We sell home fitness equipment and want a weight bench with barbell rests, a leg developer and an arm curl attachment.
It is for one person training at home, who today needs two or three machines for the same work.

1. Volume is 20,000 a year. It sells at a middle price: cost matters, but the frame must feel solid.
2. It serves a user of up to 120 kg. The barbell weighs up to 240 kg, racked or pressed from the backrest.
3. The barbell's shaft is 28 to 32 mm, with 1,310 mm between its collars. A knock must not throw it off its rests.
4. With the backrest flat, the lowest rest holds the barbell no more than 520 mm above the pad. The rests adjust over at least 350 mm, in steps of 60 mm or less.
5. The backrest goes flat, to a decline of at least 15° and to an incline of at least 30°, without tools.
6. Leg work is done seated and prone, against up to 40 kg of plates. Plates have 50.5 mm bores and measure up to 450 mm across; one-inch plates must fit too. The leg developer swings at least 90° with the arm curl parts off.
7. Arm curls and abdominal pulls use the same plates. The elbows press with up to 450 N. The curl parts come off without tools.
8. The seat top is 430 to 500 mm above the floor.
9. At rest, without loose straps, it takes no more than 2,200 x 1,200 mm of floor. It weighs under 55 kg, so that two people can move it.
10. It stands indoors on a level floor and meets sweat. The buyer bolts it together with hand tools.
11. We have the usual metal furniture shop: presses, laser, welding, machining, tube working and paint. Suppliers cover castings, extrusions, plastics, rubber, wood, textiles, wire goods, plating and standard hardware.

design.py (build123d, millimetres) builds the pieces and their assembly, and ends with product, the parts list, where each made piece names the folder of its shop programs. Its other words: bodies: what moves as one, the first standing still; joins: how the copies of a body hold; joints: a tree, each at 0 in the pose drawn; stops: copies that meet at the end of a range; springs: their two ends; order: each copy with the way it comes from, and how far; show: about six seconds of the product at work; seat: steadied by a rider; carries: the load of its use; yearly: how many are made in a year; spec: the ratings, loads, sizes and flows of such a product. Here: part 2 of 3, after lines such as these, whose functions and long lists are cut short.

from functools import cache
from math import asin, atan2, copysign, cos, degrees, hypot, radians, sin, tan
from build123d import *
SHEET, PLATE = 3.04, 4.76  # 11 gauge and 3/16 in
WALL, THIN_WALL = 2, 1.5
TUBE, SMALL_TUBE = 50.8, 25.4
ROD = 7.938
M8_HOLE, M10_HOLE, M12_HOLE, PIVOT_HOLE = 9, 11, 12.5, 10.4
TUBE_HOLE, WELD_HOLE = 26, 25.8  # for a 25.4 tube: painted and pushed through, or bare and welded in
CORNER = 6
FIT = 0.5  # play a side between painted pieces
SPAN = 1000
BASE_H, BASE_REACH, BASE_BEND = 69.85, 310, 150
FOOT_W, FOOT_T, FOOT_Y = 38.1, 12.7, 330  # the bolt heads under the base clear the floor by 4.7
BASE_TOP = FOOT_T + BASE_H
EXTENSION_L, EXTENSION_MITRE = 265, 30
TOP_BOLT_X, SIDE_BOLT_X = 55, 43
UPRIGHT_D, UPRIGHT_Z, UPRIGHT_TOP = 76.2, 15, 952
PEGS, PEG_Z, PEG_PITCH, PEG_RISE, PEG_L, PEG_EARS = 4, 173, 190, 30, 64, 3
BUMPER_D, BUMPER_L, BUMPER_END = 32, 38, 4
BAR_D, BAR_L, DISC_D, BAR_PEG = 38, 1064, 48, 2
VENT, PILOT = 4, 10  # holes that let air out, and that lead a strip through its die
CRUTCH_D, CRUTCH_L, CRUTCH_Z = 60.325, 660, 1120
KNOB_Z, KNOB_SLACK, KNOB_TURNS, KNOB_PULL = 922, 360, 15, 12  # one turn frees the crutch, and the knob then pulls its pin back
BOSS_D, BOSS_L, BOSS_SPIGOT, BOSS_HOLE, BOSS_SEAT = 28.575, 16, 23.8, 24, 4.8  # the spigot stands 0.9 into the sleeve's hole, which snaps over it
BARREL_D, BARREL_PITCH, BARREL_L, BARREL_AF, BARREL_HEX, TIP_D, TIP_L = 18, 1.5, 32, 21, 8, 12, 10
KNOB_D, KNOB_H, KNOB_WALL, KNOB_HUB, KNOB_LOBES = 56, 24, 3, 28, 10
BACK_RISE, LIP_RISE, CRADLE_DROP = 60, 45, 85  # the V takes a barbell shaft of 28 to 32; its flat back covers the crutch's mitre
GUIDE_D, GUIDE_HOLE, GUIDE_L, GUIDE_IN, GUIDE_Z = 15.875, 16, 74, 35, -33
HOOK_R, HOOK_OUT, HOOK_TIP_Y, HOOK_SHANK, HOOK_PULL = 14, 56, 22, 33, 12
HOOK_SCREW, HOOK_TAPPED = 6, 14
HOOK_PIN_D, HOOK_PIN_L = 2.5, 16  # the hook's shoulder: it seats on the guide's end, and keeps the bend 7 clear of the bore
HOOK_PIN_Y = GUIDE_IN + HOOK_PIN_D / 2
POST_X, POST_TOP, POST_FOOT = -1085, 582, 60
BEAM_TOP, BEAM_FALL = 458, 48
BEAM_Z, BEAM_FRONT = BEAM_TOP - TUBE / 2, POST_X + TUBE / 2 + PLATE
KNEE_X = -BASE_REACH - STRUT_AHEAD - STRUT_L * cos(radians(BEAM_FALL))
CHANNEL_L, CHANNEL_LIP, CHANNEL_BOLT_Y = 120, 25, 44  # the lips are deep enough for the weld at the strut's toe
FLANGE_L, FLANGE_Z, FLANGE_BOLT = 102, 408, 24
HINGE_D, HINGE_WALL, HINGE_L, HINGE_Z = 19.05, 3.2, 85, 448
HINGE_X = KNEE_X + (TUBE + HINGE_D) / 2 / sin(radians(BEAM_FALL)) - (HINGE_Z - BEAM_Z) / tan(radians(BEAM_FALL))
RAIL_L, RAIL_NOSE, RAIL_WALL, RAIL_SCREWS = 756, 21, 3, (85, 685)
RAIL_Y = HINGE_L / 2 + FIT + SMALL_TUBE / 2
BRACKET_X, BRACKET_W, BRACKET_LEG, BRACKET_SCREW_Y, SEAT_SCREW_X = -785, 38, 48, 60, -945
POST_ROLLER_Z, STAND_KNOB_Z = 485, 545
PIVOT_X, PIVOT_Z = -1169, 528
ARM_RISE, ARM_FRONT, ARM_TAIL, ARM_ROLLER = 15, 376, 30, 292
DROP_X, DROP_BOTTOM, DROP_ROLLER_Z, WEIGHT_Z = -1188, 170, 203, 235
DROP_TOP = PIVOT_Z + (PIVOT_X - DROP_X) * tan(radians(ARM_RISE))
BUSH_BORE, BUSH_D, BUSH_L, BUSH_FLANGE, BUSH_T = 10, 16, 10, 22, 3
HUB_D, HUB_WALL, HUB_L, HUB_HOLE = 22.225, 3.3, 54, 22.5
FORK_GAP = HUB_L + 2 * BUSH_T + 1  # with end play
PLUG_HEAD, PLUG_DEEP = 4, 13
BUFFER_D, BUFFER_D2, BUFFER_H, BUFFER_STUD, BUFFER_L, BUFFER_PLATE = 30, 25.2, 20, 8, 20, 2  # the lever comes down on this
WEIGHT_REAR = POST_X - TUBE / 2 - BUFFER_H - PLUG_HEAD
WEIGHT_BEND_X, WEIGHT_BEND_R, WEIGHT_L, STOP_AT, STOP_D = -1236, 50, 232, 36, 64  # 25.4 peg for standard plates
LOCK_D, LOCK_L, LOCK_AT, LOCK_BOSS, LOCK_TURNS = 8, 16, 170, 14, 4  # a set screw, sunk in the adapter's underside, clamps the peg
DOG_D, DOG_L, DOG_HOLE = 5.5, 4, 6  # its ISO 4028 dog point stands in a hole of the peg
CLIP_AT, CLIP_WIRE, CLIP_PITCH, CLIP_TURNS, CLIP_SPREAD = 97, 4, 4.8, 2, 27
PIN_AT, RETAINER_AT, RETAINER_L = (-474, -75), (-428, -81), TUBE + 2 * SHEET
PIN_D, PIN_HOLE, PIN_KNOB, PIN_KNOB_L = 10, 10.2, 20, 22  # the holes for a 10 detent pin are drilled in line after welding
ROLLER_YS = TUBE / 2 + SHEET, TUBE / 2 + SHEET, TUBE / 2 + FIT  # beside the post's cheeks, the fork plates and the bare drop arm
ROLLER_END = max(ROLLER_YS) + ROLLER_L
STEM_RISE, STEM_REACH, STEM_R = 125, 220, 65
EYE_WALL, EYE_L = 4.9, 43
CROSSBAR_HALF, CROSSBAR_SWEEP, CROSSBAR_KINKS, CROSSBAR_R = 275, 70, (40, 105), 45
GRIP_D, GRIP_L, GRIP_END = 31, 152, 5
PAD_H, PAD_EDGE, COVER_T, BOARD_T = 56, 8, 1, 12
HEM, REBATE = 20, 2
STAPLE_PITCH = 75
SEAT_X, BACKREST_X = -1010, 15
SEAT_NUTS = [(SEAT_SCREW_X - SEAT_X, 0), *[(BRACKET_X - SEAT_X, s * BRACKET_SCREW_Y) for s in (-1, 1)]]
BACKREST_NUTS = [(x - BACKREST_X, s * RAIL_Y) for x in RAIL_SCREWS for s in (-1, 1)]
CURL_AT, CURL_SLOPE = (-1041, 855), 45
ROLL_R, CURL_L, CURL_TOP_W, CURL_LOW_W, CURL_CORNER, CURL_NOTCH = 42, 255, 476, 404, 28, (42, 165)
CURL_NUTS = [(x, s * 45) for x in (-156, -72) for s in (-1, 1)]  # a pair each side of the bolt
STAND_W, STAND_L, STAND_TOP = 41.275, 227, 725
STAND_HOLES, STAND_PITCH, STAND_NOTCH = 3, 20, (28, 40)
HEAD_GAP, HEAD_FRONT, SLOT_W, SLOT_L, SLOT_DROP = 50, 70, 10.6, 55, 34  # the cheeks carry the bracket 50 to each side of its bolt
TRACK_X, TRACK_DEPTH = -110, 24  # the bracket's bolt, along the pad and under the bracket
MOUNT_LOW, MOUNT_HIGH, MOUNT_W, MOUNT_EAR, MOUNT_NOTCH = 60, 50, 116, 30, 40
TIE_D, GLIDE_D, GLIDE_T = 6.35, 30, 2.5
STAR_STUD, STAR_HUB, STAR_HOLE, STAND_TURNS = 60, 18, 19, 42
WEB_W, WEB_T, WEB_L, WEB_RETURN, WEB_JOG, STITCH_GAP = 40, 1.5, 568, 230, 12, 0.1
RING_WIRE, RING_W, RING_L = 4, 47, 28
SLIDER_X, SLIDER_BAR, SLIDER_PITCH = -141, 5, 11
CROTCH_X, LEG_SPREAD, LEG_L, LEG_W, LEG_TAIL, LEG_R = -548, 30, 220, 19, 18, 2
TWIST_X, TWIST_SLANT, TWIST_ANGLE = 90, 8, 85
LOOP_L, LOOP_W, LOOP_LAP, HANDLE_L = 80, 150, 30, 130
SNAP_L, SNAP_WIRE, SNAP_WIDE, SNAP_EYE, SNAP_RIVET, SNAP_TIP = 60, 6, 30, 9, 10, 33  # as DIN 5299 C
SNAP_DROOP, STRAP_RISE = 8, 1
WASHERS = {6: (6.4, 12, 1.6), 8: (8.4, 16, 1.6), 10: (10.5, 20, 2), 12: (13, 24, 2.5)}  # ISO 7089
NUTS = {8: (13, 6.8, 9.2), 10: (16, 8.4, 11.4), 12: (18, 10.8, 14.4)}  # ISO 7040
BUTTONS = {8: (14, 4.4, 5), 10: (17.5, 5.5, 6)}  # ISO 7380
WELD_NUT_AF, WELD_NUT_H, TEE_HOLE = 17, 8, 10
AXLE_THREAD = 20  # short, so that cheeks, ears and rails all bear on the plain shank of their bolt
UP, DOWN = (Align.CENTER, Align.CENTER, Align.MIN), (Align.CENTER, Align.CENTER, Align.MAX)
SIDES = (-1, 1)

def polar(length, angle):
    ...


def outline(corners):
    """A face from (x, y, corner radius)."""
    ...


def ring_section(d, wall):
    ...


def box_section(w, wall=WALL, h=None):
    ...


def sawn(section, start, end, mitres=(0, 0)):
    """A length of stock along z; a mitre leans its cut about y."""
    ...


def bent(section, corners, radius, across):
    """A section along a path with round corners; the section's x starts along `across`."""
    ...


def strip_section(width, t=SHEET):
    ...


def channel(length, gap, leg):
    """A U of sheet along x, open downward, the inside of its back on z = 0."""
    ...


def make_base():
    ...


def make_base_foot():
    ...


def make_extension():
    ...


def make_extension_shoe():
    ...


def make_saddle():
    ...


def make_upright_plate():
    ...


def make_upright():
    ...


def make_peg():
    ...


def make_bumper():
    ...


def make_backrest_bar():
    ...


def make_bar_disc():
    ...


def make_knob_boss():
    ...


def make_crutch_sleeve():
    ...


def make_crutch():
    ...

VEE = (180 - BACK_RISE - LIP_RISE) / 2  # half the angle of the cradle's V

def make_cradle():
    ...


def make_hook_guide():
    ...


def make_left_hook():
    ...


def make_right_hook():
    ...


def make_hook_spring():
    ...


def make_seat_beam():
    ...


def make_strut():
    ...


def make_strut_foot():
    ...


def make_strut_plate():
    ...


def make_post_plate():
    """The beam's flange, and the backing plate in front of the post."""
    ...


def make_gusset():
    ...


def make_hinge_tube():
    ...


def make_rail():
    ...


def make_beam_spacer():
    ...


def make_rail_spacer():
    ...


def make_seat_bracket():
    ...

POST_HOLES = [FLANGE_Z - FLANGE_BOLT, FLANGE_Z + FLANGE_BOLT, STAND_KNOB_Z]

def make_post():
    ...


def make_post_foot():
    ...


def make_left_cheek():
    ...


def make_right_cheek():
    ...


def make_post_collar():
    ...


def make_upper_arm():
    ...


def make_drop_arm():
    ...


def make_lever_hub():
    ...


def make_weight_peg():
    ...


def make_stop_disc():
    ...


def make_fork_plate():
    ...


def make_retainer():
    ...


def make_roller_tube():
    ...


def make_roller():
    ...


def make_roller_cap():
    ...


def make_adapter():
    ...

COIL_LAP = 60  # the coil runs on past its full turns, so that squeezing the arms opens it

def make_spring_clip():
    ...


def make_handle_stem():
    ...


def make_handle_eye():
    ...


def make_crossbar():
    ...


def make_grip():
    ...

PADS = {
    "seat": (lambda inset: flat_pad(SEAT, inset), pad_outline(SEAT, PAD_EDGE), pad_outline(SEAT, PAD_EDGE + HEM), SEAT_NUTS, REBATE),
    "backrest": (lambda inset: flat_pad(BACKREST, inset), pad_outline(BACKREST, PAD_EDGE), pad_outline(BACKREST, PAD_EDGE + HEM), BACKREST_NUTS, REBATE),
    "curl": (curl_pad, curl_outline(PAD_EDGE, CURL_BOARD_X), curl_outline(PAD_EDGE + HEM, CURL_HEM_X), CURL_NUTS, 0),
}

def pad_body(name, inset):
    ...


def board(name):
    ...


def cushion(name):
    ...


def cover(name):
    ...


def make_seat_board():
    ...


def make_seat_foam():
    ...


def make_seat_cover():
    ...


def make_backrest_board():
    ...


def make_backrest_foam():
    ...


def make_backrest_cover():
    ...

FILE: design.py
def make_curl_board():
    return board("curl")


def make_curl_foam():
    return cushion("curl")

def make_curl_bolster():
    with BuildPart() as foam:
        add(pad_body("curl", COVER_T))
        split(bisect_by=Plane.XY.offset(-0.1), keep=Keep.BOTTOM)
        split(bisect_by=Plane.YZ.offset(CORNER - ROLL_R))  # no feather edge
    return foam.part


def curl_panel(keep):
    with BuildPart() as cloth:
        add(cover("curl"))
        split(bisect_by=Plane.XY.offset(-COVER_T - 0.3), keep=keep)
    return cloth.part


def make_curl_cover():
    return curl_panel(Keep.TOP)


def make_bolster_cover():
    return curl_panel(Keep.BOTTOM)


# ================================================================ curl stand
STAND_STOPS = [STAND_KNOB_Z - STAND_TOP + STAND_L - (M10_HOLE - 10) / 2 + k * STAND_PITCH for k in range(STAND_HOLES)]


def on_track(x, depth):
    """A point under the pad's bracket, as (x, z) from the top of the stand."""
    return Vector(CURL_AT) + polar(x, CURL_SLOPE) + polar(SHEET + depth, CURL_SLOPE - 90) - Vector(POST_X, STAND_TOP)


SLOT_LOW, SLOT_TOP = on_track(TRACK_X, TRACK_DEPTH), on_track(TRACK_X + SLOT_L, TRACK_DEPTH)
HEAD_REAR = SLOT_TOP.X + TRACK_DEPTH
HEAD_EDGE = lambda x: on_track(0, 0).Y + (x - on_track(0, 0).X) * tan(radians(CURL_SLOPE))
HEAD_CHEEK = [(-HEAD_FRONT, 0, 0), (HEAD_REAR, 0, 0), (HEAD_REAR, HEAD_EDGE(HEAD_REAR), TRACK_DEPTH), (-HEAD_FRONT, HEAD_EDGE(-HEAD_FRONT), 8)]
TIES = [(SLOT_TOP.X - 14, SLOT_TOP.Y - 36), (HEAD_REAR - 7, SLOT_TOP.Y - 11)]


def track():
    """The two legs of a cheek's slot: along the slope, and down the rear."""
    return [(SLOT_LOW, SLOT_TOP), (SLOT_TOP, SLOT_TOP - Vector(0, SLOT_DROP))]


def make_stand():
    with BuildPart() as stand:
        add(sawn(box_section(STAND_W), 0, STAND_L))
        with Locations(Plane.YZ), Locations(*[(0, z) for z in STAND_STOPS]):
            Hole(M10_HOLE / 2)
        with BuildSketch(Plane.XZ):  # clears the post's roller tube
            SlotOverall(2 * STAND_NOTCH[1], STAND_NOTCH[0], rotation=90)
        extrude(amount=STAND_W, both=True, mode=Mode.SUBTRACT)
    return stand.part


def make_stand_head():
    with BuildPart() as head:
        with BuildSketch(Plane.XZ):
            add(outline(HEAD_CHEEK))
            for a, b in track():
                SlotCenterPoint((a + b) / 2, b, SLOT_W, mode=Mode.SUBTRACT)
        extrude(amount=HEAD_GAP, both=True)
        with Locations(Pos(0, 0, SHEET) * Rot(180, 0, 0)):
            add(channel(200, HEAD_GAP, 200), mode=Mode.INTERSECT)
        Hole(PILOT / 2)
    return head.part


def make_tie_rod():
    with BuildPart() as rod:
        Cylinder(TIE_D / 2, HEAD_GAP)
    return rod.part


MOUNT_GAP, MOUNT_DROP = HEAD_GAP + 2 * (SHEET + GLIDE_T), TRACK_DEPTH + MOUNT_EAR / 2
MOUNT_WAIST = MOUNT_GAP - 3 * SHEET


def make_pad_bracket():
    with BuildPart() as ears:
        add(channel(MOUNT_EAR, MOUNT_GAP, MOUNT_DROP))
        fillet(ears.edges().filter_by(Axis.Y).group_by(Axis.Z)[0], 2 * CORNER)
    with BuildPart() as bracket:
        with BuildSketch():
            with Locations(((MOUNT_HIGH - MOUNT_LOW) / 2, 0)):
                RectangleRounded(MOUNT_LOW + MOUNT_HIGH, MOUNT_W, CORNER)
            with GridLocations(0, MOUNT_W, 1, 2):
                RectangleRounded(MOUNT_NOTCH, MOUNT_W - MOUNT_WAIST, 2, mode=Mode.SUBTRACT)
            with Locations(*[(x - TRACK_X, y) for x, y in CURL_NUTS]):
                Circle(M8_HOLE / 2, mode=Mode.SUBTRACT)
        extrude(amount=SHEET)
        add(ears.part)
        with Locations(Plane.XZ * Pos(0, -TRACK_DEPTH)):
            Hole(PIVOT_HOLE / 2)
    return bracket.part


# ================================================================ strap
WEB_R = (RING_WIRE + WEB_T) / 2  # the middle of the webbing round the ring's bar
WEB_UNDER = WEB_R - WEB_T - STITCH_GAP
WEAVE_R = (SLIDER_BAR + STITCH_GAP) / 2 + WEB_T  # between the two plies, round a bar of the slider
SLIDER_Z, WEAVE = (WEB_R + WEB_UNDER) / 2 + WEAVE_R, asin(2 * WEAVE_R / SLIDER_PITCH)


def weave(z):
    """A ply at height z runs under the slider's outer bars and over its middle one, 190 degrees of wrap in all: (x, z, radius)."""
    outer = SLIDER_Z - z
    middle, reach = 2 * WEAVE_R - outer, SLIDER_PITCH - outer * tan(WEAVE / 2)
    return [(SLIDER_X - reach, z, outer), (SLIDER_X, SLIDER_Z + middle / cos(WEAVE), middle), (SLIDER_X + reach, z, outer)]


WEB_UPPER = [(-WEB_L, WEB_R, 0), *weave(WEB_R), (-RING_L, WEB_R, 0)]
WEB_LOWER = [(-RING_L, -WEB_R, 0), (-RING_L - WEB_JOG, -WEB_R, WEB_R), (-RING_L - 2 * WEB_JOG, WEB_UNDER, WEB_R), *weave(WEB_UNDER)[::-1], (-WEB_RETURN, WEB_UNDER, 0)]


def make_webbing():
    with BuildPart() as webbing:
        with BuildLine(Plane.XZ):
            for ply in (WEB_UPPER, WEB_LOWER):
                FilletPolyline(*[p[:2] for p in ply], radius=[p[2] for p in ply[1:-1]])
            ThreePointArc((-RING_L, WEB_R), (WEB_R - RING_L, 0), (-RING_L, -WEB_R))
        with BuildSketch(Plane.YZ.offset(-WEB_L)):
            with Locations((0, WEB_R)):
                Rectangle(WEB_W, WEB_T)
        sweep()
    return webbing.part


# A leg starts at the crotch and runs along its own x; LEG_TURN lays the strap's length and width out on the leg, as (x, z).
LEG_TURN = lambda forward, out: Vector(forward, -out).rotate(Axis.Z, LEG_SPREAD)
LOOP_PATH = [Vector(LEG_L, 0) + LEG_TURN(*p) for p in ((0, 0), (LOOP_L, LOOP_W / 2), (LOOP_L, -LOOP_W / 2))]
LEG_PATH = [Vector(-LEG_TAIL, 0), *LOOP_PATH, Vector(LEG_L - 1, WEB_T + STITCH_GAP), Vector(LEG_L - LOOP_LAP, WEB_T + STITCH_GAP)]
TWIST_W = radians(TWIST_ANGLE) * (LEG_R + 0.38 * WEB_T)  # the width of webbing that lies in the fold


def twist_axis(side):
    return Pos(TWIST_X, 0, LEG_R + WEB_T) * Rot(0, 0, -side * TWIST_SLANT)


def twisted(side, share=1):
    """Where the flat leg goes to, that share of the way through its fold."""
    return twist_axis(side) * Rot(side * share * TWIST_ANGLE, 0, 0) * Pos(0, -side * share * TWIST_W, 0) * twist_axis(side).inverse()


def strap_leg(side):
    """A hot-cut length of webbing: it lies flat where it is bar-tacked to the strap, turns on edge, and loops through a handle."""
    band = bent(strip_section(LEG_W, WEB_T), [(p.X, 0, p.Y + WEB_T / 2) for p in LEG_PATH], LEG_R + WEB_T / 2, (0, 1, 0))
    along = lambda share: Plane(twist_axis(side) * Pos(0, side * share * TWIST_W, 0) * Rot(-90 * side, 0, 0))
    with BuildPart() as leg:
        loft([twisted(side, k / 4) * section(band, along(k / 4), mode=Mode.PRIVATE) for k in range(5)])
        add(band.split(along(0), Keep.BOTTOM))
        add(twisted(side) * band.split(along(1), Keep.TOP))
    return leg.part


def make_left_leg():
    return strap_leg(1)


def make_right_leg():
    return strap_leg(-1)


def make_strap_handle():
    return sawn(ring_section(SMALL_TUBE, WALL), -HANDLE_L / 2, HANDLE_L / 2)


# ================================================================ bought parts
def make_washer(d):
    bore, outside, t = WASHERS[d]
    return sawn(ring_section(outside, (outside - bore) / 2), 0, t)


def make_glide_washer():
    return sawn(ring_section(GLIDE_D, (GLIDE_D - WASHERS[10][0]) / 2), 0, GLIDE_T)


def make_nut(d, lock=True):
    flats, high, over = NUTS[d]
    with BuildPart() as nut:
        with BuildSketch():
            RegularPolygon((flats if lock else WELD_NUT_AF) / 2, 6, major_radius=False)
        extrude(amount=high if lock else WELD_NUT_H)
        if lock:
            Cylinder(0.47 * flats, over, align=UP)
            chamfer(nut.edges().sort_by(Axis.Z)[-1], 1)
        Hole(d / 2)
    return nut.part


def domed_screw(d, length, head, high):
    with BuildPart() as screw:
        with BuildSketch(Plane.XZ):
            with BuildLine():
                Polyline((0.2 * head, high), (0, high), (0, -length), (d / 2 - 0.6, -length), (d / 2, 0.6 - length), (d / 2, 0), (head / 2, 0), (head / 2, 0.15 * high))
                RadiusArc((0.2 * head, high), (head / 2, 0.15 * high), head / 2)
            make_face()
        revolve(axis=Axis.Z)
    return screw.part


def make_button_screw(d, length):
    head, high, key = BUTTONS[d]
    with BuildPart() as screw:
        add(domed_screw(d, length, head, high))
        with BuildSketch(Plane.XY.offset(high)):
            RegularPolygon(key / 2, 6, major_radius=False)
        extrude(amount=-high / 2, mode=Mode.SUBTRACT)
    return screw.part

def make_pan_screw():
    with BuildPart() as screw:
        add(domed_screw(6, 12, 12, 4.6))
        with Locations((0, 0, 4.6)), PolarLocations(0, 2, angular_range=180):
            Box(6, 1.2, 2.5, align=DOWN, mode=Mode.SUBTRACT)
    return screw.part


def make_carriage_bolt(length):
    with BuildPart() as bolt:
        add(domed_screw(10, length, 24, 5))
        Box(10, 10, 6, align=DOWN)
    return bolt.part


def make_hex_bolt():
    with BuildPart() as bolt:
        with BuildSketch():
            RegularPolygon(18 / 2, 6, major_radius=False)
        extrude(amount=7.5)
        Cylinder(12 / 2, 160, align=DOWN)
    return bolt.part


def make_tee_nut():
    with BuildPart() as nut:
        Cylinder(22 / 2, 1.5, align=UP)
        Cylinder(TEE_HOLE / 2, 9.5, align=DOWN)
        Hole(8 / 2)
    return nut.part


def make_staple():
    with BuildPart() as staple:
        with Locations((0, 0, 0.65)):
            Box(12.8, 0.95, 8, align=DOWN)
        Box(11.5, 0.95, 8, align=DOWN, mode=Mode.SUBTRACT)
    return staple.part


def make_bush():
    with BuildPart() as bush:
        Cylinder(BUSH_FLANGE / 2, BUSH_T, align=UP)
        Cylinder(BUSH_D / 2 + 0.02, BUSH_L - BUSH_T, align=DOWN)  # r7, for an H7 seat
        Hole(BUSH_BORE / 2)
    return bush.part


def make_tube_plug(size, wall=WALL, square=False):
    """Head, sleeve and four ribs, as layers of (set in from the tube's outside, z, height)."""
    ribs = [(wall - 0.04, -PLUG_DEEP * k / 4.6, 0.9) for k in range(1, 5)]
    layers = [(0, 0, PLUG_HEAD), (wall + 1.2, 0, -PLUG_DEEP), *ribs, (wall + 2.8, 0, -PLUG_DEEP)]
    with BuildPart() as plug:
        for k, (inset, z, height) in enumerate(layers, 1):
            with BuildSketch(Plane.XY.offset(z)):
                if square:
                    RectangleRounded(size - 2 * inset, size - 2 * inset, max(2 * wall - inset, 0.5))
                else:
                    Circle(size / 2 - inset)
            extrude(amount=height, mode=Mode.SUBTRACT if k == len(layers) else Mode.ADD)
        fillet(plug.faces().sort_by(Axis.Z)[-1].edges(), 1.6)
    return plug.part

def make_tube_insert():
    with BuildPart() as insert:
        add(make_tube_plug(SMALL_TUBE))
        Cylinder(SMALL_TUBE / 2 - 2 * WALL, PLUG_DEEP, align=DOWN)
        Hole(BUFFER_STUD / 2)
    return insert.part


def make_buffer_stud():
    with BuildPart() as stud:
        with Locations((0, 0, BUFFER_L / 2)):
            Cylinder(BUFFER_STUD / 2, BUFFER_L)
        chamfer(stud.edges().group_by(Axis.Z)[-1], BUFFER_STUD * 0.1)
        with Locations((0, 0, -BUFFER_PLATE / 2)):
            Cylinder(BUFFER_D / 2 - 1, BUFFER_PLATE)
    return stud.part


def make_buffer_foot():
    with BuildPart() as foot:
        with Locations((0, 0, -BUFFER_H / 2)):
            Cone(BUFFER_D2 / 2, BUFFER_D / 2, BUFFER_H)
        fillet(foot.edges().group_by(Axis.Z)[0], 0.06 * BUFFER_D)
        with Locations((0, 0, -BUFFER_PLATE / 2)):
            Cylinder(BUFFER_D / 2 - 1, BUFFER_PLATE, mode=Mode.SUBTRACT)  # rubber reaches round the plate's edge
    return foot.part


def make_lock_screw():
    with BuildPart() as screw:
        Cylinder(LOCK_D / 2, LOCK_L - DOG_L, align=DOWN)
        Cylinder(DOG_D / 2, LOCK_L, align=DOWN)
        chamfer(screw.edges().sort_by(Axis.Z)[0], 0.4)
        with BuildSketch():
            RegularPolygon(4 / 2, 6, major_radius=False)
        extrude(amount=-5, mode=Mode.SUBTRACT)
    return screw.part


def make_hook_pin():
    with BuildPart() as pin:
        add(sawn(ring_section(HOOK_PIN_D, 0.5), -HOOK_PIN_L / 2, HOOK_PIN_L / 2))
        with Locations((HOOK_PIN_D / 2, 0, 0)):
            Box(HOOK_PIN_D, 0.3, HOOK_PIN_L, mode=Mode.SUBTRACT)
    return pin.part


def make_knob_barrel():
    """The pull-pin knob's threaded body. Screwed home, its nose clamps the crutch."""
    with BuildPart() as barrel:
        Cylinder(BARREL_D / 2, BARREL_L, align=UP)
        chamfer(barrel.edges().sort_by(Axis.Z)[0], 0.9)
        with BuildSketch(Plane.XY.offset(BARREL_L)):
            RegularPolygon(BARREL_AF / 2, 6, major_radius=False)
        extrude(amount=BARREL_HEX)
        Hole(TIP_D / 2 + 0.03)
    return barrel.part


def fluted(inset):
    """The knob's body, `inset` under its outside."""
    with BuildPart() as body:
        Cone(KNOB_D / 2 - inset, KNOB_D / 2 - 2 - inset, KNOB_H - inset, align=UP)
        if not inset:
            fillet(body.edges().sort_by(Axis.Z)[-1], KNOB_WALL)
        with PolarLocations(KNOB_D / 2 + 2, KNOB_LOBES):
            Cone(5 + inset, 6.5 + inset, KNOB_H, align=UP, mode=Mode.SUBTRACT)
    return body.part


def make_knob_plunger():
    """Knob and sprung pin. The knob's socket turns the barrel only once the pin has dropped into a hole, so it can't be tightened on the plain tube."""
    with BuildPart() as plunger:
        with Locations((0, 0, BARREL_L)):
            add(fluted(0))
            add(fluted(KNOB_WALL), mode=Mode.SUBTRACT)
            Cylinder(KNOB_HUB / 2, KNOB_H, align=UP)
        with BuildSketch(Plane.XY.offset(BARREL_L)):
            RegularPolygon(BARREL_AF / 2 + 0.2, 6, major_radius=False)
        extrude(amount=BARREL_HEX, mode=Mode.SUBTRACT)
        with Locations((0, 0, -TIP_L)):
            Cylinder(TIP_D / 2, TIP_L + BARREL_L + BARREL_HEX, align=UP)
        chamfer(plunger.edges().sort_by(Axis.Z)[0], 2)
    return plunger.part


def make_star_knob():
    with BuildPart() as knob:
        with BuildSketch(Plane.XY.offset(17)) as star:
            Circle(50 / 2)
            with PolarLocations(28, 7):
                Circle(7.5, mode=Mode.SUBTRACT)
            fillet(star.vertices(), 3)
        extrude(amount=17)
        fillet(knob.faces().sort_by(Axis.Z)[-1].edges(), 2)
        Cylinder(STAR_HUB / 2, 17, align=UP)
        Cylinder(10 / 2, STAR_STUD, align=DOWN)
    return knob.part


PIN_BALL, PIN_PROUD, PIN_GRIP, PIN_TIP = 4, 0.7, 57.15, 9.5


def make_handle_pin():
    with BuildPart() as pin:
        Cylinder(PIN_KNOB / 2, PIN_KNOB_L, align=UP)
        fillet(pin.edges().sort_by(Axis.Z)[-1], CORNER)
        Cylinder(PIN_D / 2 - 0.03, PIN_GRIP + PIN_TIP, align=DOWN)
        chamfer(pin.edges().sort_by(Axis.Z)[0], 1.5)
        with Locations((PIN_D / 2 + PIN_PROUD - PIN_BALL / 2, 0, -PIN_GRIP - PIN_BALL / 2)):
            Sphere(PIN_BALL / 2)  # sprung ball, which sinks flush as the pin goes in
    return pin.part


SNAP_SMALL, SNAP_BIG = (SNAP_EYE + SNAP_WIRE) / 2, (SNAP_WIDE - SNAP_WIRE) / 2
SNAP_HIGH = SNAP_L - 1.5 * SNAP_WIRE - SNAP_BIG


def make_snap_hook():
    turn = 180 + 2 * degrees(atan2(SNAP_BIG - SNAP_SMALL, SNAP_HIGH - SNAP_EYE / 2))
    with BuildPart() as hook:
        with BuildLine(Plane.XZ):
            Line((SNAP_SMALL, SNAP_TIP), (SNAP_SMALL, SNAP_HIGH))
            top = CenterArc((SNAP_SMALL - SNAP_BIG, SNAP_HIGH), SNAP_BIG, 0, turn)
            end = CenterArc((0, SNAP_EYE / 2), SNAP_SMALL, turn, 360 - turn)
            Line(top @ 1, end @ 0)
            Line(end @ 1, (SNAP_SMALL, SNAP_RIVET))
        with BuildSketch(Plane((SNAP_SMALL, 0, SNAP_TIP))):
            Circle(SNAP_WIRE / 2)
        sweep()
    return hook.part


def make_snap_gate():
    with BuildPart() as gate:
        with Locations((SNAP_SMALL, 0, SNAP_RIVET)):
            Cylinder(SNAP_WIRE / 2, SNAP_TIP - SNAP_RIVET, align=UP)
    return gate.part


def make_d_ring():
    r = RING_W / 2
    with BuildPart() as ring:
        with BuildLine():
            CenterArc((-r, 0), r, -90, 180)
            FilletPolyline((-r, r), (-RING_L, r), (-RING_L, -r), (-r, -r), radius=3)
        with BuildSketch(Plane.XZ):
            Circle(RING_WIRE / 2)
        sweep()
    return ring.part


def make_slider():
    with BuildPart() as slider:
        with Locations(Plane.XZ), GridLocations(SLIDER_PITCH, 0, 3, 1):
            Cylinder(SLIDER_BAR / 2, WEB_W + 4)
        with GridLocations(0, WEB_W + 4, 1, 2):
            Box(2 * SLIDER_PITCH + SLIDER_BAR + 1, 3, SLIDER_BAR + 1)
        fillet([e for e in slider.edges().filter_by(Axis.Y) if e.length < 4], SLIDER_BAR / 2)
    return slider.part


# ================================================================ where things stand
TO_X, TO_FRONT, FLIP = Rot(0, 90, 0), Rot(0, -90, 0), Rot(180, 0, 0)


def to_y(side, y=0):
    """Local z points to that side, from `y` off the middle."""
    return Pos(0, side * y, 0) * Rot(-90 * side, 0, 0)


def on_washer(seat, d):
    return seat * Pos(0, 0, WASHERS[d][2])


def staple_places(name):
    _, _, window, _, rebate = PADS[name]
    line = window.face().outer_wire().offset_2d(HEM / 2 - 4)
    count = round(line.length / STAPLE_PITCH)
    return [Plane(line @ (k / count) + Vector(0, 0, rebate - COVER_T), x_dir=line % (k / count), z_dir=(0, 0, -1)).location for k in range(count)]


RACKS = [Pos(0, s * SPAN / 2, 0) for s in SIDES]
PEG_PLACES = [rack * Pos(-UPRIGHT_D / 2, 0, PEG_Z + k * PEG_PITCH) * Rot(0, PEG_RISE - 90, 0) for rack in RACKS for k in range(PEGS)]
BAR_X = -(UPRIGHT_D + BAR_D) / 2
BAR_Z = PEG_Z + BAR_PEG * PEG_PITCH + BAR_D / 2 * tan(radians(PEG_RISE)) + (BUMPER_D + BAR_D) / 2 / cos(radians(PEG_RISE))
BAR = Pos(BAR_X, 0, BAR_Z)


def incline(bar_z):
    """The backrest's angle with the bar at that height."""
    return degrees(atan2(bar_z - HINGE_Z, BAR_X - HINGE_X) + asin((BAR_D + SMALL_TUBE) / 2 / hypot(bar_z - HINGE_Z, BAR_X - HINGE_X)))


CRUTCHES = [rack * Pos(0, 0, CRUTCH_Z) for rack in RACKS]
GUIDES = [crutch * Pos(0, 0, GUIDE_Z) for crutch in CRUTCHES]
KNOBS = [rack * Pos(CRUTCH_D / 2, 0, KNOB_Z) * TO_X for rack in RACKS]
HINGE = Pos(HINGE_X, 0, HINGE_Z)
BACK = HINGE * Rot(0, -incline(BAR_Z), 0)
POST = Pos(POST_X, 0, 0)
PIVOT = Pos(PIVOT_X, 0, PIVOT_Z)
LEVER = PIVOT * Rot(0, ARM_RISE, 0)
WEIGHT = Pos(WEIGHT_BEND_X, 0, WEIGHT_Z) * Rot(0, ARM_RISE - 90, 0)
ADAPTER = WEIGHT * Pos((SMALL_TUBE - TUBE_HOLE) / 2, 0, STOP_AT)  # it lies on the peg
LOCK = WEIGHT * Pos(DOG_L - LOCK_L - SMALL_TUBE / 2, 0, STOP_AT + SHEET + LOCK_AT) * TO_FRONT
PEG_END = Pos(WEIGHT_REAR, 0, WEIGHT_Z) * TO_X
ROLLERS = [POST * Pos(0, 0, POST_ROLLER_Z), LEVER * Pos(-ARM_ROLLER, 0, 0), Pos(DROP_X, 0, DROP_ROLLER_Z)]
HANDLE = LEVER * Pos(PIN_AT[0], 0, PIN_AT[1])
CROSSBAR = HANDLE * Pos(STEM_REACH, 0, STEM_RISE)
RETAINER = LEVER * Pos(RETAINER_AT[0], 0, RETAINER_AT[1])
SNAP = Pos(RETAINER.position) * Rot(0, -90 - SNAP_DROOP, 0) * Pos(0, 0, -ROD / 2 - 0.1)
RING_SEAT = (SNAP_SMALL - SNAP_BIG, 0, SNAP_L - 2 * SNAP_WIRE - RING_WIRE / 2 - 0.1)
STRAP = Pos((SNAP * Pos(RING_SEAT)).position) * Rot(0, STRAP_RISE, 0)
LEGS = [STRAP * Pos(CROTCH_X, 0, WEB_R - WEB_T / 2 + s * WEB_T) * Rot(0, 0, 180 + s * (LEG_SPREAD + TWIST_SLANT)) for s in (1, -1)]  # one over the strap, one under it
STAND = POST * Pos(0, 0, STAND_TOP)
PAD_PLACES = {"seat": Pos(SEAT_X, 0, BEAM_TOP), "backrest": BACK * Pos(BACKREST_X, 0, SMALL_TUBE / 2), "curl": Pos(CURL_AT[0], 0, CURL_AT[1]) * Rot(0, -CURL_SLOPE, 0)}
MOUNT = PAD_PLACES["curl"] * Pos(TRACK_X, 0, -SHEET)
TRACK_BOLT = MOUNT * Pos(0, 0, -TRACK_DEPTH)

# the faces that washers and bolt heads bear on, local z outward
BASE_BOLTS = [rack * Pos(s * TOP_BOLT_X, 0, 0) for rack in RACKS for s in SIDES] + [Pos(-BASE_REACH, s * CHANNEL_BOLT_Y, 0) for s in SIDES]
SADDLE_Y = TUBE / 2 + FIT + SHEET
SIDE_BOLTS = [(rack * Pos(x * SIDE_BOLT_X, 0, FOOT_T + BASE_H / 2), s) for rack, s in zip(RACKS, SIDES) for x in SIDES]
M10_NUTS = [*[at * Pos(0, 0, BASE_TOP + SHEET) for at in BASE_BOLTS], *[at * to_y(-s, SADDLE_Y) for at, s in SIDE_BOLTS],
            Pos(BEAM_FRONT, 0, POST_HOLES[0]) * TO_X, PIVOT * to_y(1, FORK_GAP / 2 + SHEET), TRACK_BOLT * to_y(1, MOUNT_GAP / 2 + SHEET)]
POST_SCREWS = [POST * Pos(-TUBE / 2 - PLATE, 0, z) * TO_FRONT for z in POST_HOLES[:2]]
PIVOT_SCREWS = [PIVOT * to_y(-1, FORK_GAP / 2 + SHEET), TRACK_BOLT * to_y(-1, MOUNT_GAP / 2 + SHEET)]
GLIDES = [TRACK_BOLT * to_y(s, HEAD_GAP / 2 + SHEET) for s in SIDES]  # the lock nut draws these against the cheeks, as a friction joint
HINGE_ENDS = [HINGE * to_y(s, RAIL_Y + SMALL_TUBE / 2) for s in SIDES]
BRACKET_ENDS = [Pos(BRACKET_X, 0, BEAM_Z) * to_y(s, TUBE / 2 + SHEET) for s in SIDES]
SEAT_SCREW = Pos(SEAT_SCREW_X, 0, BEAM_TOP - TUBE) * FLIP
PAD_SCREWS = [PAD_PLACES[name] * Pos(x, y, -SHEET) * FLIP for name, nuts in (("seat", SEAT_NUTS[1:]), ("curl", CURL_NUTS)) for x, y in nuts]
BACK_SCREWS = [PAD_PLACES["backrest"] * Pos(x, y, -SMALL_TUBE) * FLIP for x, y in BACKREST_NUTS]
HOOK_ENDS = [guide * to_y(s, HOOK_SHANK) for guide, s in zip(GUIDES, SIDES)]

if __name__ == "__main__":
    foot, extension, shoe, saddle, upright, upright_plate = make_base_foot(), make_extension(), make_extension_shoe(), make_saddle(), make_upright(), make_upright_plate()
    peg, bumper, disc, boss, sleeve, crutch = make_peg(), make_bumper(), make_bar_disc(), make_knob_boss(), make_crutch_sleeve(), make_crutch()
    cradle, guide, spring, hook_pin, barrel, plunger = make_cradle(), make_hook_guide(), make_hook_spring(), make_hook_pin(), make_knob_barrel(), make_knob_plunger()
    post_plate, gusset, rail, bracket, fork, tie = make_post_plate(), make_gusset(), make_rail(), make_seat_bracket(), make_fork_plate(), make_tie_rod()
    roller_tube, roller, cap, grip, strap_handle = make_roller_tube(), make_roller(), make_roller_cap(), make_grip(), make_strap_handle()
    bush, tee_nut, staple, weld_nut, pan_screw = make_bush(), make_tee_nut(), make_staple(), make_nut(10, lock=False), make_pan_screw()
    large_plug, small_plug, square_plug = make_tube_plug(TUBE, THIN_WALL), make_tube_plug(SMALL_TUBE), make_tube_plug(SMALL_TUBE, RAIL_WALL, square=True)
    washer, nut = {d: make_washer(d) for d in WASHERS}, {d: make_nut(d) for d in NUTS}
    long_bolt, short_bolt = make_carriage_bolt(100), make_carriage_bolt(80)
    screw = {size: make_button_screw(*size) for size in ((10, 80), (10, 90), (8, 80), (8, 65), (8, 40), (8, 16))}
    shoe_x = EXTENSION_L + (FOOT_T + BASE_H / 2 - SHEET / 2) * tan(radians(EXTENSION_MITRE)) + SHEET / 2 / cos(radians(EXTENSION_MITRE))

    assembly = Compound(children=[
        Pos(0, 0, FOOT_T + BASE_H / 2) * make_base(),  # Base-1
        *[Pos(-BASE_REACH, s * FOOT_Y, 0) * foot for s in SIDES],  # Base foot
        *[rack * Pos(0, 0, FOOT_T + BASE_H / 2) * TO_X * extension for rack in RACKS],  # Extension
        *[rack * Pos(shoe_x, 0, 0) * shoe for rack in RACKS],  # Extension shoe
        *[rack * Pos(0, 0, BASE_TOP) * saddle for rack in RACKS],  # Saddle
        *[rack * Pos(0, 0, UPRIGHT_Z) * upright for rack in RACKS],  # Upright
        *[rack * Pos(0, 0, FOOT_T - SHEET) * upright_plate for rack in RACKS],  # Upright plate
        *[at * peg for at in PEG_PLACES],  # Peg
        *[at * Pos(0, 0, PEG_L + BUMPER_END - BUMPER_L) * bumper for at in PEG_PLACES],  # Bumper
        BAR * to_y(1) * Rot(0, 0, 90) * make_backrest_bar(),  # Backrest bar-1
        *[BAR * to_y(s, BAR_L / 2) * disc for s in SIDES],  # Bar disc
        *[rack * Pos(UPRIGHT_D / 2, 0, KNOB_Z) * TO_X * boss for rack in RACKS],  # Knob boss
        *[rack * Pos(0, 0, UPRIGHT_TOP) * sleeve for rack in RACKS],  # Crutch sleeve
        *[at * crutch for at in CRUTCHES],  # Crutch
        *[at * Rot(0, 90 - BACK_RISE, 0) * Pos(0, 0, -CRADLE_DROP) * Rot(0, -VEE, 0) * cradle for at in CRUTCHES],  # Cradle
        *[at * to_y(s, GUIDE_L - GUIDE_IN) * guide for at, s in zip(GUIDES, SIDES)],  # Hook guide
        GUIDES[0] * make_left_hook(),  # Left hook-1
        GUIDES[1] * make_right_hook(),  # Right hook-1
        *[at * Pos(0, -s * HOOK_PIN_Y, 0) * hook_pin for at, s in zip(GUIDES, SIDES)],  # Hook pin
        *[at * FLIP * spring for at in HOOK_ENDS],  # Hook spring
        *[at * washer[6] for at in HOOK_ENDS],  # Washer M6
        *[on_washer(at, 6) * pan_screw for at in HOOK_ENDS],  # Hook screw
        *[at * barrel for at in KNOBS],  # Knob barrel

        *[at * plunger for at in KNOBS],  # Knob plunger
        Pos(BEAM_FRONT, 0, BEAM_Z) * TO_X * make_seat_beam(),  # Seat beam-1
        Pos(KNEE_X, 0, BEAM_Z) * Rot(0, 90 + BEAM_FALL, 0) * make_strut(),  # Strut-1
        Pos(-BASE_REACH, 0, BASE_TOP) * Rot(0, 0, 90) * make_strut_foot(),  # Strut foot-1
        Pos(-BASE_REACH, 0, FOOT_T - SHEET) * Rot(0, 0, 90) * make_strut_plate(),  # Strut plate-1
        *[Pos(x, 0, FLANGE_Z) * TO_FRONT * post_plate for x in (BEAM_FRONT, POST_X - TUBE / 2)],  # Post plate
        *[HINGE * Pos(0, s * (TUBE + SHEET) / 2, 0) * to_y(-1) * gusset for s in SIDES],  # Gusset
        HINGE * to_y(1) * make_hinge_tube(),  # Hinge tube-1
        *[BACK * Pos(0, s * RAIL_Y, 0) * TO_X * rail for s in SIDES],  # Rail
        *[BACK * Pos(x, s * RAIL_Y, 0) * end * square_plug for x, end in ((RAIL_L - RAIL_NOSE, TO_X), (-RAIL_NOSE, TO_FRONT)) for s in SIDES],  # Square plug
        *[at * make_rail_spacer() for at in BACK_SCREWS],  # Rail spacer
        *[at * make_beam_spacer() for at in (SEAT_SCREW, BRACKET_ENDS[0] * Pos(0, 0, -SHEET))],  # Beam spacer
        *[Pos(BRACKET_X, s * TUBE / 2, BEAM_TOP) * Rot(0, 0, 90 - 90 * s) * bracket for s in SIDES],  # Seat bracket
        POST * make_post(),  # Post-1

        POST * make_post_foot(),  # Post foot-1
        POST * Pos(0, 0, PIVOT_Z) * make_left_cheek(),  # Left cheek-1
        POST * Pos(0, 0, PIVOT_Z) * make_right_cheek(),  # Right cheek-1
        POST * Pos(0, 0, POST_TOP) * make_post_collar(),  # Post collar-1
        *[at * weld_nut for at in (Pos(BEAM_FRONT, 0, POST_HOLES[1]) * TO_X, POST * Pos(-TUBE / 2, 0, STAND_KNOB_Z) * TO_FRONT)],  # Weld nut
        LEVER * TO_X * make_upper_arm(),  # Upper arm-1
        Pos(DROP_X, 0, DROP_TOP) * make_drop_arm(),  # Drop arm-1
        LEVER * to_y(1) * make_lever_hub(),  # Lever hub-1
        Pos(WEIGHT_BEND_X, 0, WEIGHT_Z) * make_weight_peg(),  # Weight peg-1
        WEIGHT * Pos(0, 0, STOP_AT) * make_stop_disc(),  # Stop disc-1
        *[LEVER * Pos(0, s * (TUBE + SHEET) / 2, 0) * to_y(-1) * fork for s in SIDES],  # Fork plate
        RETAINER * to_y(1) * make_retainer(),  # Retainer-1
        *[at * large_plug for at in (LEVER * Pos(-ARM_FRONT, 0, 0) * TO_FRONT, LEVER * Pos(ARM_TAIL, 0, 0) * TO_X, Pos(DROP_X, 0, DROP_BOTTOM) * FLIP)],  # Large plug
        WEIGHT * Pos(0, 0, WEIGHT_L) * small_plug,  # Small plug-1
        PEG_END * make_tube_insert(),  # Tube insert-1
        PEG_END * Pos(0, 0, PLUG_HEAD) * FLIP * make_buffer_stud(),  # Buffer stud-1
        PEG_END * Pos(0, 0, PLUG_HEAD) * FLIP * make_buffer_foot(),  # Buffer-1
        *[at * to_y(s, length / 2) * bush for at, length in ((LEVER, HUB_L), (HANDLE, EYE_L)) for s in SIDES],  # Bush
        ADAPTER * Pos(0, 0, SHEET) * make_adapter(),  # Adapter-1
        LOCK * make_lock_screw(),  # Lock screw-1
        ADAPTER * Pos(0, 0, CLIP_AT) * Rot(0, 0, -COIL_LAP / 2) * make_spring_clip(),  # Spring clip-1
        *[at * to_y(1) * roller_tube for at in ROLLERS],  # Roller tube
        *[at * to_y(s, y) * roller for at, y in zip(ROLLERS, ROLLER_YS) for s in SIDES],  # Roller
        *[at * to_y(s, ROLLER_END) * cap for at in ROLLERS for s in SIDES],  # Roller cap
        HANDLE * to_y(1) * make_handle_eye(),  # Handle eye-1
        HANDLE * to_y(-1) * make_handle_stem(),  # Handle stem-1
        CROSSBAR * make_crossbar(),  # Crossbar-1
        *[CROSSBAR * Pos(CROSSBAR_SWEEP, 0, 0) * to_y(s, CROSSBAR_HALF + GRIP_END - GRIP_L) * grip for s in SIDES],  # Grip
        HANDLE * to_y(-1, TUBE / 2 + SHEET) * make_handle_pin(),  # Handle pin-1
        STAND * Pos(0, 0, -STAND_L) * make_stand(),  # Stand-1
        STAND * make_stand_head(),  # Stand head-1
        *[STAND * Pos(x, 0, z) * to_y(1) * tie for x, z in TIES],  # Tie rod
        POST * Pos(STAND_W / 2, 0, STAND_KNOB_Z) * TO_X * make_star_knob(),  # Stand knob-1
        MOUNT * make_pad_bracket(),  # Pad bracket-1
        PAD_PLACES["seat"] * make_seat_board(),  # Seat board-1
        PAD_PLACES["seat"] * make_seat_foam(),  # Seat foam-1
        PAD_PLACES["seat"] * make_seat_cover(),  # Seat cover-1
        PAD_PLACES["backrest"] * make_backrest_board(),  # Backrest board-1
        PAD_PLACES["backrest"] * make_backrest_foam(),  # Backrest foam-1
        PAD_PLACES["backrest"] * make_backrest_cover(),  # Backrest cover-1
        PAD_PLACES["curl"] * make_curl_board(),  # Curl board-1
        PAD_PLACES["curl"] * make_curl_foam(),  # Curl foam-1
        PAD_PLACES["curl"] * make_curl_bolster(),  # Curl bolster-1
        PAD_PLACES["curl"] * make_curl_cover(),  # Curl cover-1
        PAD_PLACES["curl"] * make_bolster_cover(),  # Bolster cover-1
        *[at * Pos(x, y, BOARD_T) * tee_nut for name, at in PAD_PLACES.items() for x, y in PADS[name][3]],  # Tee nut
        *[at * place * staple for name, at in PAD_PLACES.items() for place in staple_places(name)],  # Staple
        SNAP * make_snap_hook(),  # Snap hook-1
        SNAP * make_snap_gate(),  # Snap gate-1
        STRAP * make_d_ring(),  # D ring-1
        STRAP * make_webbing(),  # Webbing-1
        STRAP * Pos(SLIDER_X, 0, SLIDER_Z) * make_slider(),  # Slider-1
        LEGS[0] * make_left_leg(),  # Left leg-1
        LEGS[1] * make_right_leg(),  # Right leg-1
        *[at * twisted(s) * Pos(LEG_L, 0, WEB_T / 2) * Rot(0, -LEG_SPREAD, 0) * Pos(LOOP_L + 3.5, 0, 0) * strap_handle for at, s in zip(LEGS, (1, -1))],  # Strap handle
        *[at * Pos(0, 0, FOOT_T - SHEET) * FLIP * long_bolt for at in BASE_BOLTS],  # Long carriage bolt
        *[at * to_y(s, SADDLE_Y) * short_bolt for at, s in SIDE_BOLTS],  # Short carriage bolt
        *[at * washer[10] for at in M10_NUTS + POST_SCREWS + PIVOT_SCREWS],  # Washer M10
        *[at * make_glide_washer() for at in GLIDES],  # Glide washer
        *[on_washer(at, 10) * nut[10] for at in M10_NUTS],  # Nut M10
        *[on_washer(at, 10) * screw[10, 80] for at in POST_SCREWS],  # Post screw
        *[on_washer(at, 10) * screw[10, 90] for at in PIVOT_SCREWS],  # Pivot screw
        *[at * washer[12] for at in HINGE_ENDS],  # Washer M12
        on_washer(HINGE_ENDS[0], 12) * make_hex_bolt(),  # Hinge bolt-1
        on_washer(HINGE_ENDS[1], 12) * nut[12],  # Nut M12-1
        *[at * washer[8] for at in [*BRACKET_ENDS, SEAT_SCREW, *PAD_SCREWS, *BACK_SCREWS]],  # Washer M8
        on_washer(BRACKET_ENDS[0], 8) * screw[8, 80],  # Bracket screw-1
        on_washer(BRACKET_ENDS[1], 8) * nut[8],  # Nut M8-1
        on_washer(SEAT_SCREW, 8) * screw[8, 65],  # Seat screw-1
        *[on_washer(at, 8) * screw[8, 16] for at in PAD_SCREWS],  # Pad screw
        *[on_washer(at, 8) * screw[8, 40] for at in BACK_SCREWS],  # Backrest screw
    ])

# ================================================================ the product
PAINT, BLACK, VINYL = "#a9adb3 paint", "black plastic", "#3a3b40 plastic"
MADE = {
    ("mild steel S235", PAINT): [
        "Base", "Base foot", "Extension", "Extension shoe", "Saddle", "Upright", "Upright plate", "Peg", "Strut foot", "Strut plate",
        "Post plate", "Gusset", "Hinge tube", "Seat bracket", "Post", "Post foot", "Left cheek", "Right cheek", "Upper arm", "Drop arm", "Lever hub", "Weight peg",
        "Stop disc", "Fork plate", "Retainer", "Roller tube", "Handle eye", "Handle stem", "Crossbar", "Stand", "Stand head", "Tie rod", "Pad bracket"],
    ("mild steel S235", "#d5d8dc paint"): ["Crutch", "Cradle", "Hook guide", "Bar disc"],
    ("structural steel S355", PAINT): ["Seat beam", "Strut", "Rail"],
    ("cold-drawn steel E355+SR", "#d5d8dc paint"): ["Backrest bar"],
    ("mild steel S235", "zinc steel"): ["Left hook", "Right hook", "Beam spacer", "Rail spacer"],
    ("cold-heading steel C10C", PAINT): ["Knob boss"],
    ("spring steel", "zinc steel"): ["Hook spring", "Spring clip"],
    ("PP", BLACK): ["Crutch sleeve", "Post collar", "Roller cap", "Adapter"],
    ("PVC", BLACK): ["Strap handle"],
    ("rubber EPDM", "black rubber"): ["Bumper", "Grip"],
    ("foam", "black foam"): ["Roller", "Seat foam", "Backrest foam", "Curl foam", "Curl bolster"],
    ("plywood", "plywood"): ["Seat board", "Backrest board", "Curl board"],
    ("fabric", VINYL): ["Seat cover", "Backrest cover", "Curl cover", "Bolster cover"],  # vinyl-coated cloth
    ("fabric", "black fabric"): ["Webbing", "Left leg", "Right leg"],
}
PIECES = {name: {"folder": name.lower().replace(" ", "_"), "material": material, "finish": finish} for (material, finish), names in MADE.items() for name in names}


def thread(male, d, pitch, start, end):
    return [{"male": male, "d": d, "pitch": pitch, "from": [0, 0, start], "to": [0, 0, end]}]


def steel(name, grams, threads=()):
    return {"bought": name, "material": "mild steel", "finish": "zinc steel", "grams": grams, "threads": list(threads)}


def plastic(name, material, grams):
    return {"bought": name, "material": material, "finish": BLACK, "grams": grams}


PIECES["Spring clip"]["flexible"] = PIECES["Roller cap"]["flexible"] = True
PIECES["Knob boss"]["threads"] = thread(False, BARREL_D, BARREL_PITCH, -BOSS_SEAT, BOSS_L)
PULL_PIN, BUFFER = "spring pull-pin lock knob M18 x 1.5, pin 12, travel 12, knob 56", "rubber foot with stud 30 x 20, M8 x 20, 39 kg"
PIECES |= {name: {"bought": size} for name, size in {
    "Washer M6": "ISO7089 M6", "Washer M8": "ISO7089 M8", "Washer M10": "ISO7089 M10", "Washer M12": "ISO7089 M12",
    "Nut M8": "ISO7040 M8", "Nut M10": "ISO7040 M10", "Nut M12": "ISO7040 M12", "Post screw": "ISO7380 M10x80",
    "Bracket screw": "ISO7380 M8x80", "Seat screw": "ISO7380 M8x65", "Backrest screw": "ISO7380 M8x40", "Pad screw": "ISO7380 M8x16"}.items()}
PIECES |= {
    "Long carriage bolt": steel("carriage bolt M10 x 100, DIN 603, class 4.6, zinc plated", 61, thread(True, 10, 1.5, -100, -74)),
    "Short carriage bolt": steel("carriage bolt M10 x 80, DIN 603, class 4.6, zinc plated", 51, thread(True, 10, 1.5, -80, -54)),
    "Hinge bolt": steel("hexagon axle bolt M12 x 160 with 20 of thread, class 8.8, zinc plated", 156, thread(True, 12, 1.75, -160, AXLE_THREAD - 160)),
    "Pivot screw": steel("button head socket axle bolt M10 x 90 with 20 of thread, class 10.9, zinc plated", 60, thread(True, 10, 1.5, -90, AXLE_THREAD - 90)),
    "Hook screw": steel("pan head screw M6 x 12, ISO 7045, with thread-locking patch to DIN 267-28, zinc plated", 5, thread(True, HOOK_SCREW, 1, -12, 0)),
    "Lock screw": steel("socket set screw M8 x 16 with dog point, ISO 4028, zinc plated", 4, thread(True, LOCK_D, 1.25, DOG_L - LOCK_L, 0)),
    "Weld nut": steel("hexagon weld nut M10, DIN 929, plain", 9, thread(False, 10, 1.5, 0, WELD_NUT_H)) | {"finish": PAINT},
    "Tee nut": steel("pronged T-nut M8 for 12 mm board", 6.1, thread(False, 8, 1.25, -9.5, 1.5)),
    "Staple": steel("staple 80/8, crown 12.8 x leg 8, upholstery", 0.13),
    "Handle pin": steel("ball detent pin 10 x 57 with knob head, zinc plated", 90),
    "Snap hook": steel("carbine hook 60 x 6 with sprung gate, zinc plated, 120 kg", 21.8),
    "Snap gate": steel("carbine hook 60 x 6 with sprung gate, zinc plated, 120 kg", 6.2),
    "D ring": steel("welded D ring for 40 mm webbing, wire 4, zinc plated", 13),
    "Slider": steel("three-bar slider for 40 mm webbing, zinc plated", 26),
    "Hook pin": steel("slotted spring pin ISO 8752 2.5 x 16, heavy duty, 4.38 kN", 0.37) | {"material": "spring steel", "flexible": True},
    "Knob barrel": steel(PULL_PIN, 50, thread(True, BARREL_D, BARREL_PITCH, 0, BARREL_L)),
    "Knob plunger": plastic(PULL_PIN, "hardened steel pin, with a PP knob", 70),
    "Buffer stud": steel(BUFFER, 16, thread(True, BUFFER_STUD, 1.25, 0, BUFFER_L)),
    "Buffer": plastic(BUFFER, "rubber", 13) | {"finish": "black rubber"},
    "Tube insert": plastic("ribbed tube insert for 1 in round tube, with M8 steel thread", "PA6", 10) | {"threads": thread(False, 8, 1.25, -PLUG_DEEP, PLUG_HEAD)},
    "Glide washer": plastic("plastic washer M10, 10.5 x 30 x 2.5, wide, nylon", "PA6", 1.8),
    "Stand knob": plastic("star knob 50, M10 x 60 stud", "PA6-GF30", 80) | {"threads": thread(True, 10, 1.5, -STAR_STUD, 0)},
    "Large plug": plastic("ribbed tube plug for 2 in round tube", "polyethylene", 11),
    "Small plug": plastic("ribbed tube plug for 1 in round tube", "polyethylene", 3),
    "Square plug": plastic("ribbed tube plug for 1 in square tube, wall 3", "polyethylene", 3.7),
    "Bush": {"bought": "flanged sintered bush 10 x 16 x 10, flange 22 x 3", "material": "sintered bronze SINT-A50, oil-soaked", "finish": "bronze", "grams": 11.6},
}


def c(name, first=1, last=None):
    """The copies of a piece from number `first` to `last`."""
    return [f"{name}-{k}" for k in range(first, (last or first) + 1)]


def one(*names, k=1):
    return [f"{name}-{k}" for name in names]


def join(kind, host, guests):
    return [[guest, host, kind] for guest in guests]


def put(copies, way=None, travel=60, **more):
    return {"put": copies, **({"from": list(way), "travel": travel} if way else {}), **more}


def group(name, *steps):
    return {"group": name, "steps": list(steps)}


def way(place):
    """The z of a place, in the product's frame."""
    return list(Plane(place).z_dir)


def numbers(counts):
    """First and last number of the copies on each pad."""
    ends = [sum(counts[:k + 1]) for k in range(len(counts))]
    return {name: (end - count + 1, end) for name, count, end in zip(PADS, counts, ends)}


X, Y, Z, FRONT, NEAR, BELOW = (1, 0, 0), (0, 1, 0), (0, 0, 1), (-1, 0, 0), (0, -1, 0), (0, 0, -1)
STAPLES, TEE_NUTS = numbers([len(staple_places(name)) for name in PADS]), numbers([len(PADS[name][3]) for name in PADS])
BACK_UP, CURL_UP, ARM_UP, ARM_BACK = way(BACK), way(MOUNT), way(LEVER), way(LEVER * TO_X)
both = lambda joint, value: {f"left {joint}": value, f"right {joint}": value}
back = lambda direction: [-v for v in direction]
through_gate = lambda *moves: [list((SNAP * Pos(move)).position - SNAP.position) for move in moves]
GATE_OPEN = {"Snap gate-1": through_gate((45, 0, 0))[0]}  # the gate swings inward on its rivet
BACK_FLOOR, BACK_UPRIGHT, BAR_OUT = -54, 65, way(Rot(0, -PEG_RISE, 0))

JOINS, ORDER, BODIES, JOINTS, STOPS, SPRINGS = [], [], {"frame": []}, [], [], []


def weldment(name, first, *parts):
    """Pieces that are MIG welded in a fixture: each as (copies, the copy that they are welded to, the way they come from, how far)."""
    for copies, host, direction, travel in parts:
        JOINS.extend(join("weld", host, copies))
    return group(name, put([first]), *[put(copies, direction, travel) for copies, _, direction, travel in parts])


def pressed(copy, host, direction, travel=30):
    JOINS.append([copy, host, "press"])
    return put([copy], direction, travel)


def upholstered(name):
    wood, foam, cloth = one(*[f"{name.title()} {part}" for part in ("board", "foam", "cover")])
    up, nuts, staples = way(PAD_PLACES[name]), c("Tee nut", *TEE_NUTS[name]), c("Staple", *STAPLES[name])
    bolster, panel = [c(piece) * (name == "curl") for piece in ("Curl bolster", "Bolster cover")]
    JOINS.extend(join("press", wood, nuts) + join("glue", wood, [foam, *bolster]) + join("sew", cloth, panel))
    sewn = [group(name + " cover", put([cloth]), put(panel, back(up)))] if panel else []  # sewn first, then pulled over the foam
    ORDER.append(group(name + " pad", *sewn, put([wood]), put(nuts, up, 20), put([foam], up), *[put([piece], back(up)) for piece in bolster],
                       put([f"@{name} cover" if sewn else cloth], up, 130), put(staples, back(up), 20)))
    return [wood, foam, cloth, *bolster, *panel, *nuts, *staples]


# frames, pads and handles, as the factory packs them
ORDER.append(weldment("base", "Base-1", (c("Base foot", 1, 2), "Base-1", BELOW, 20)))
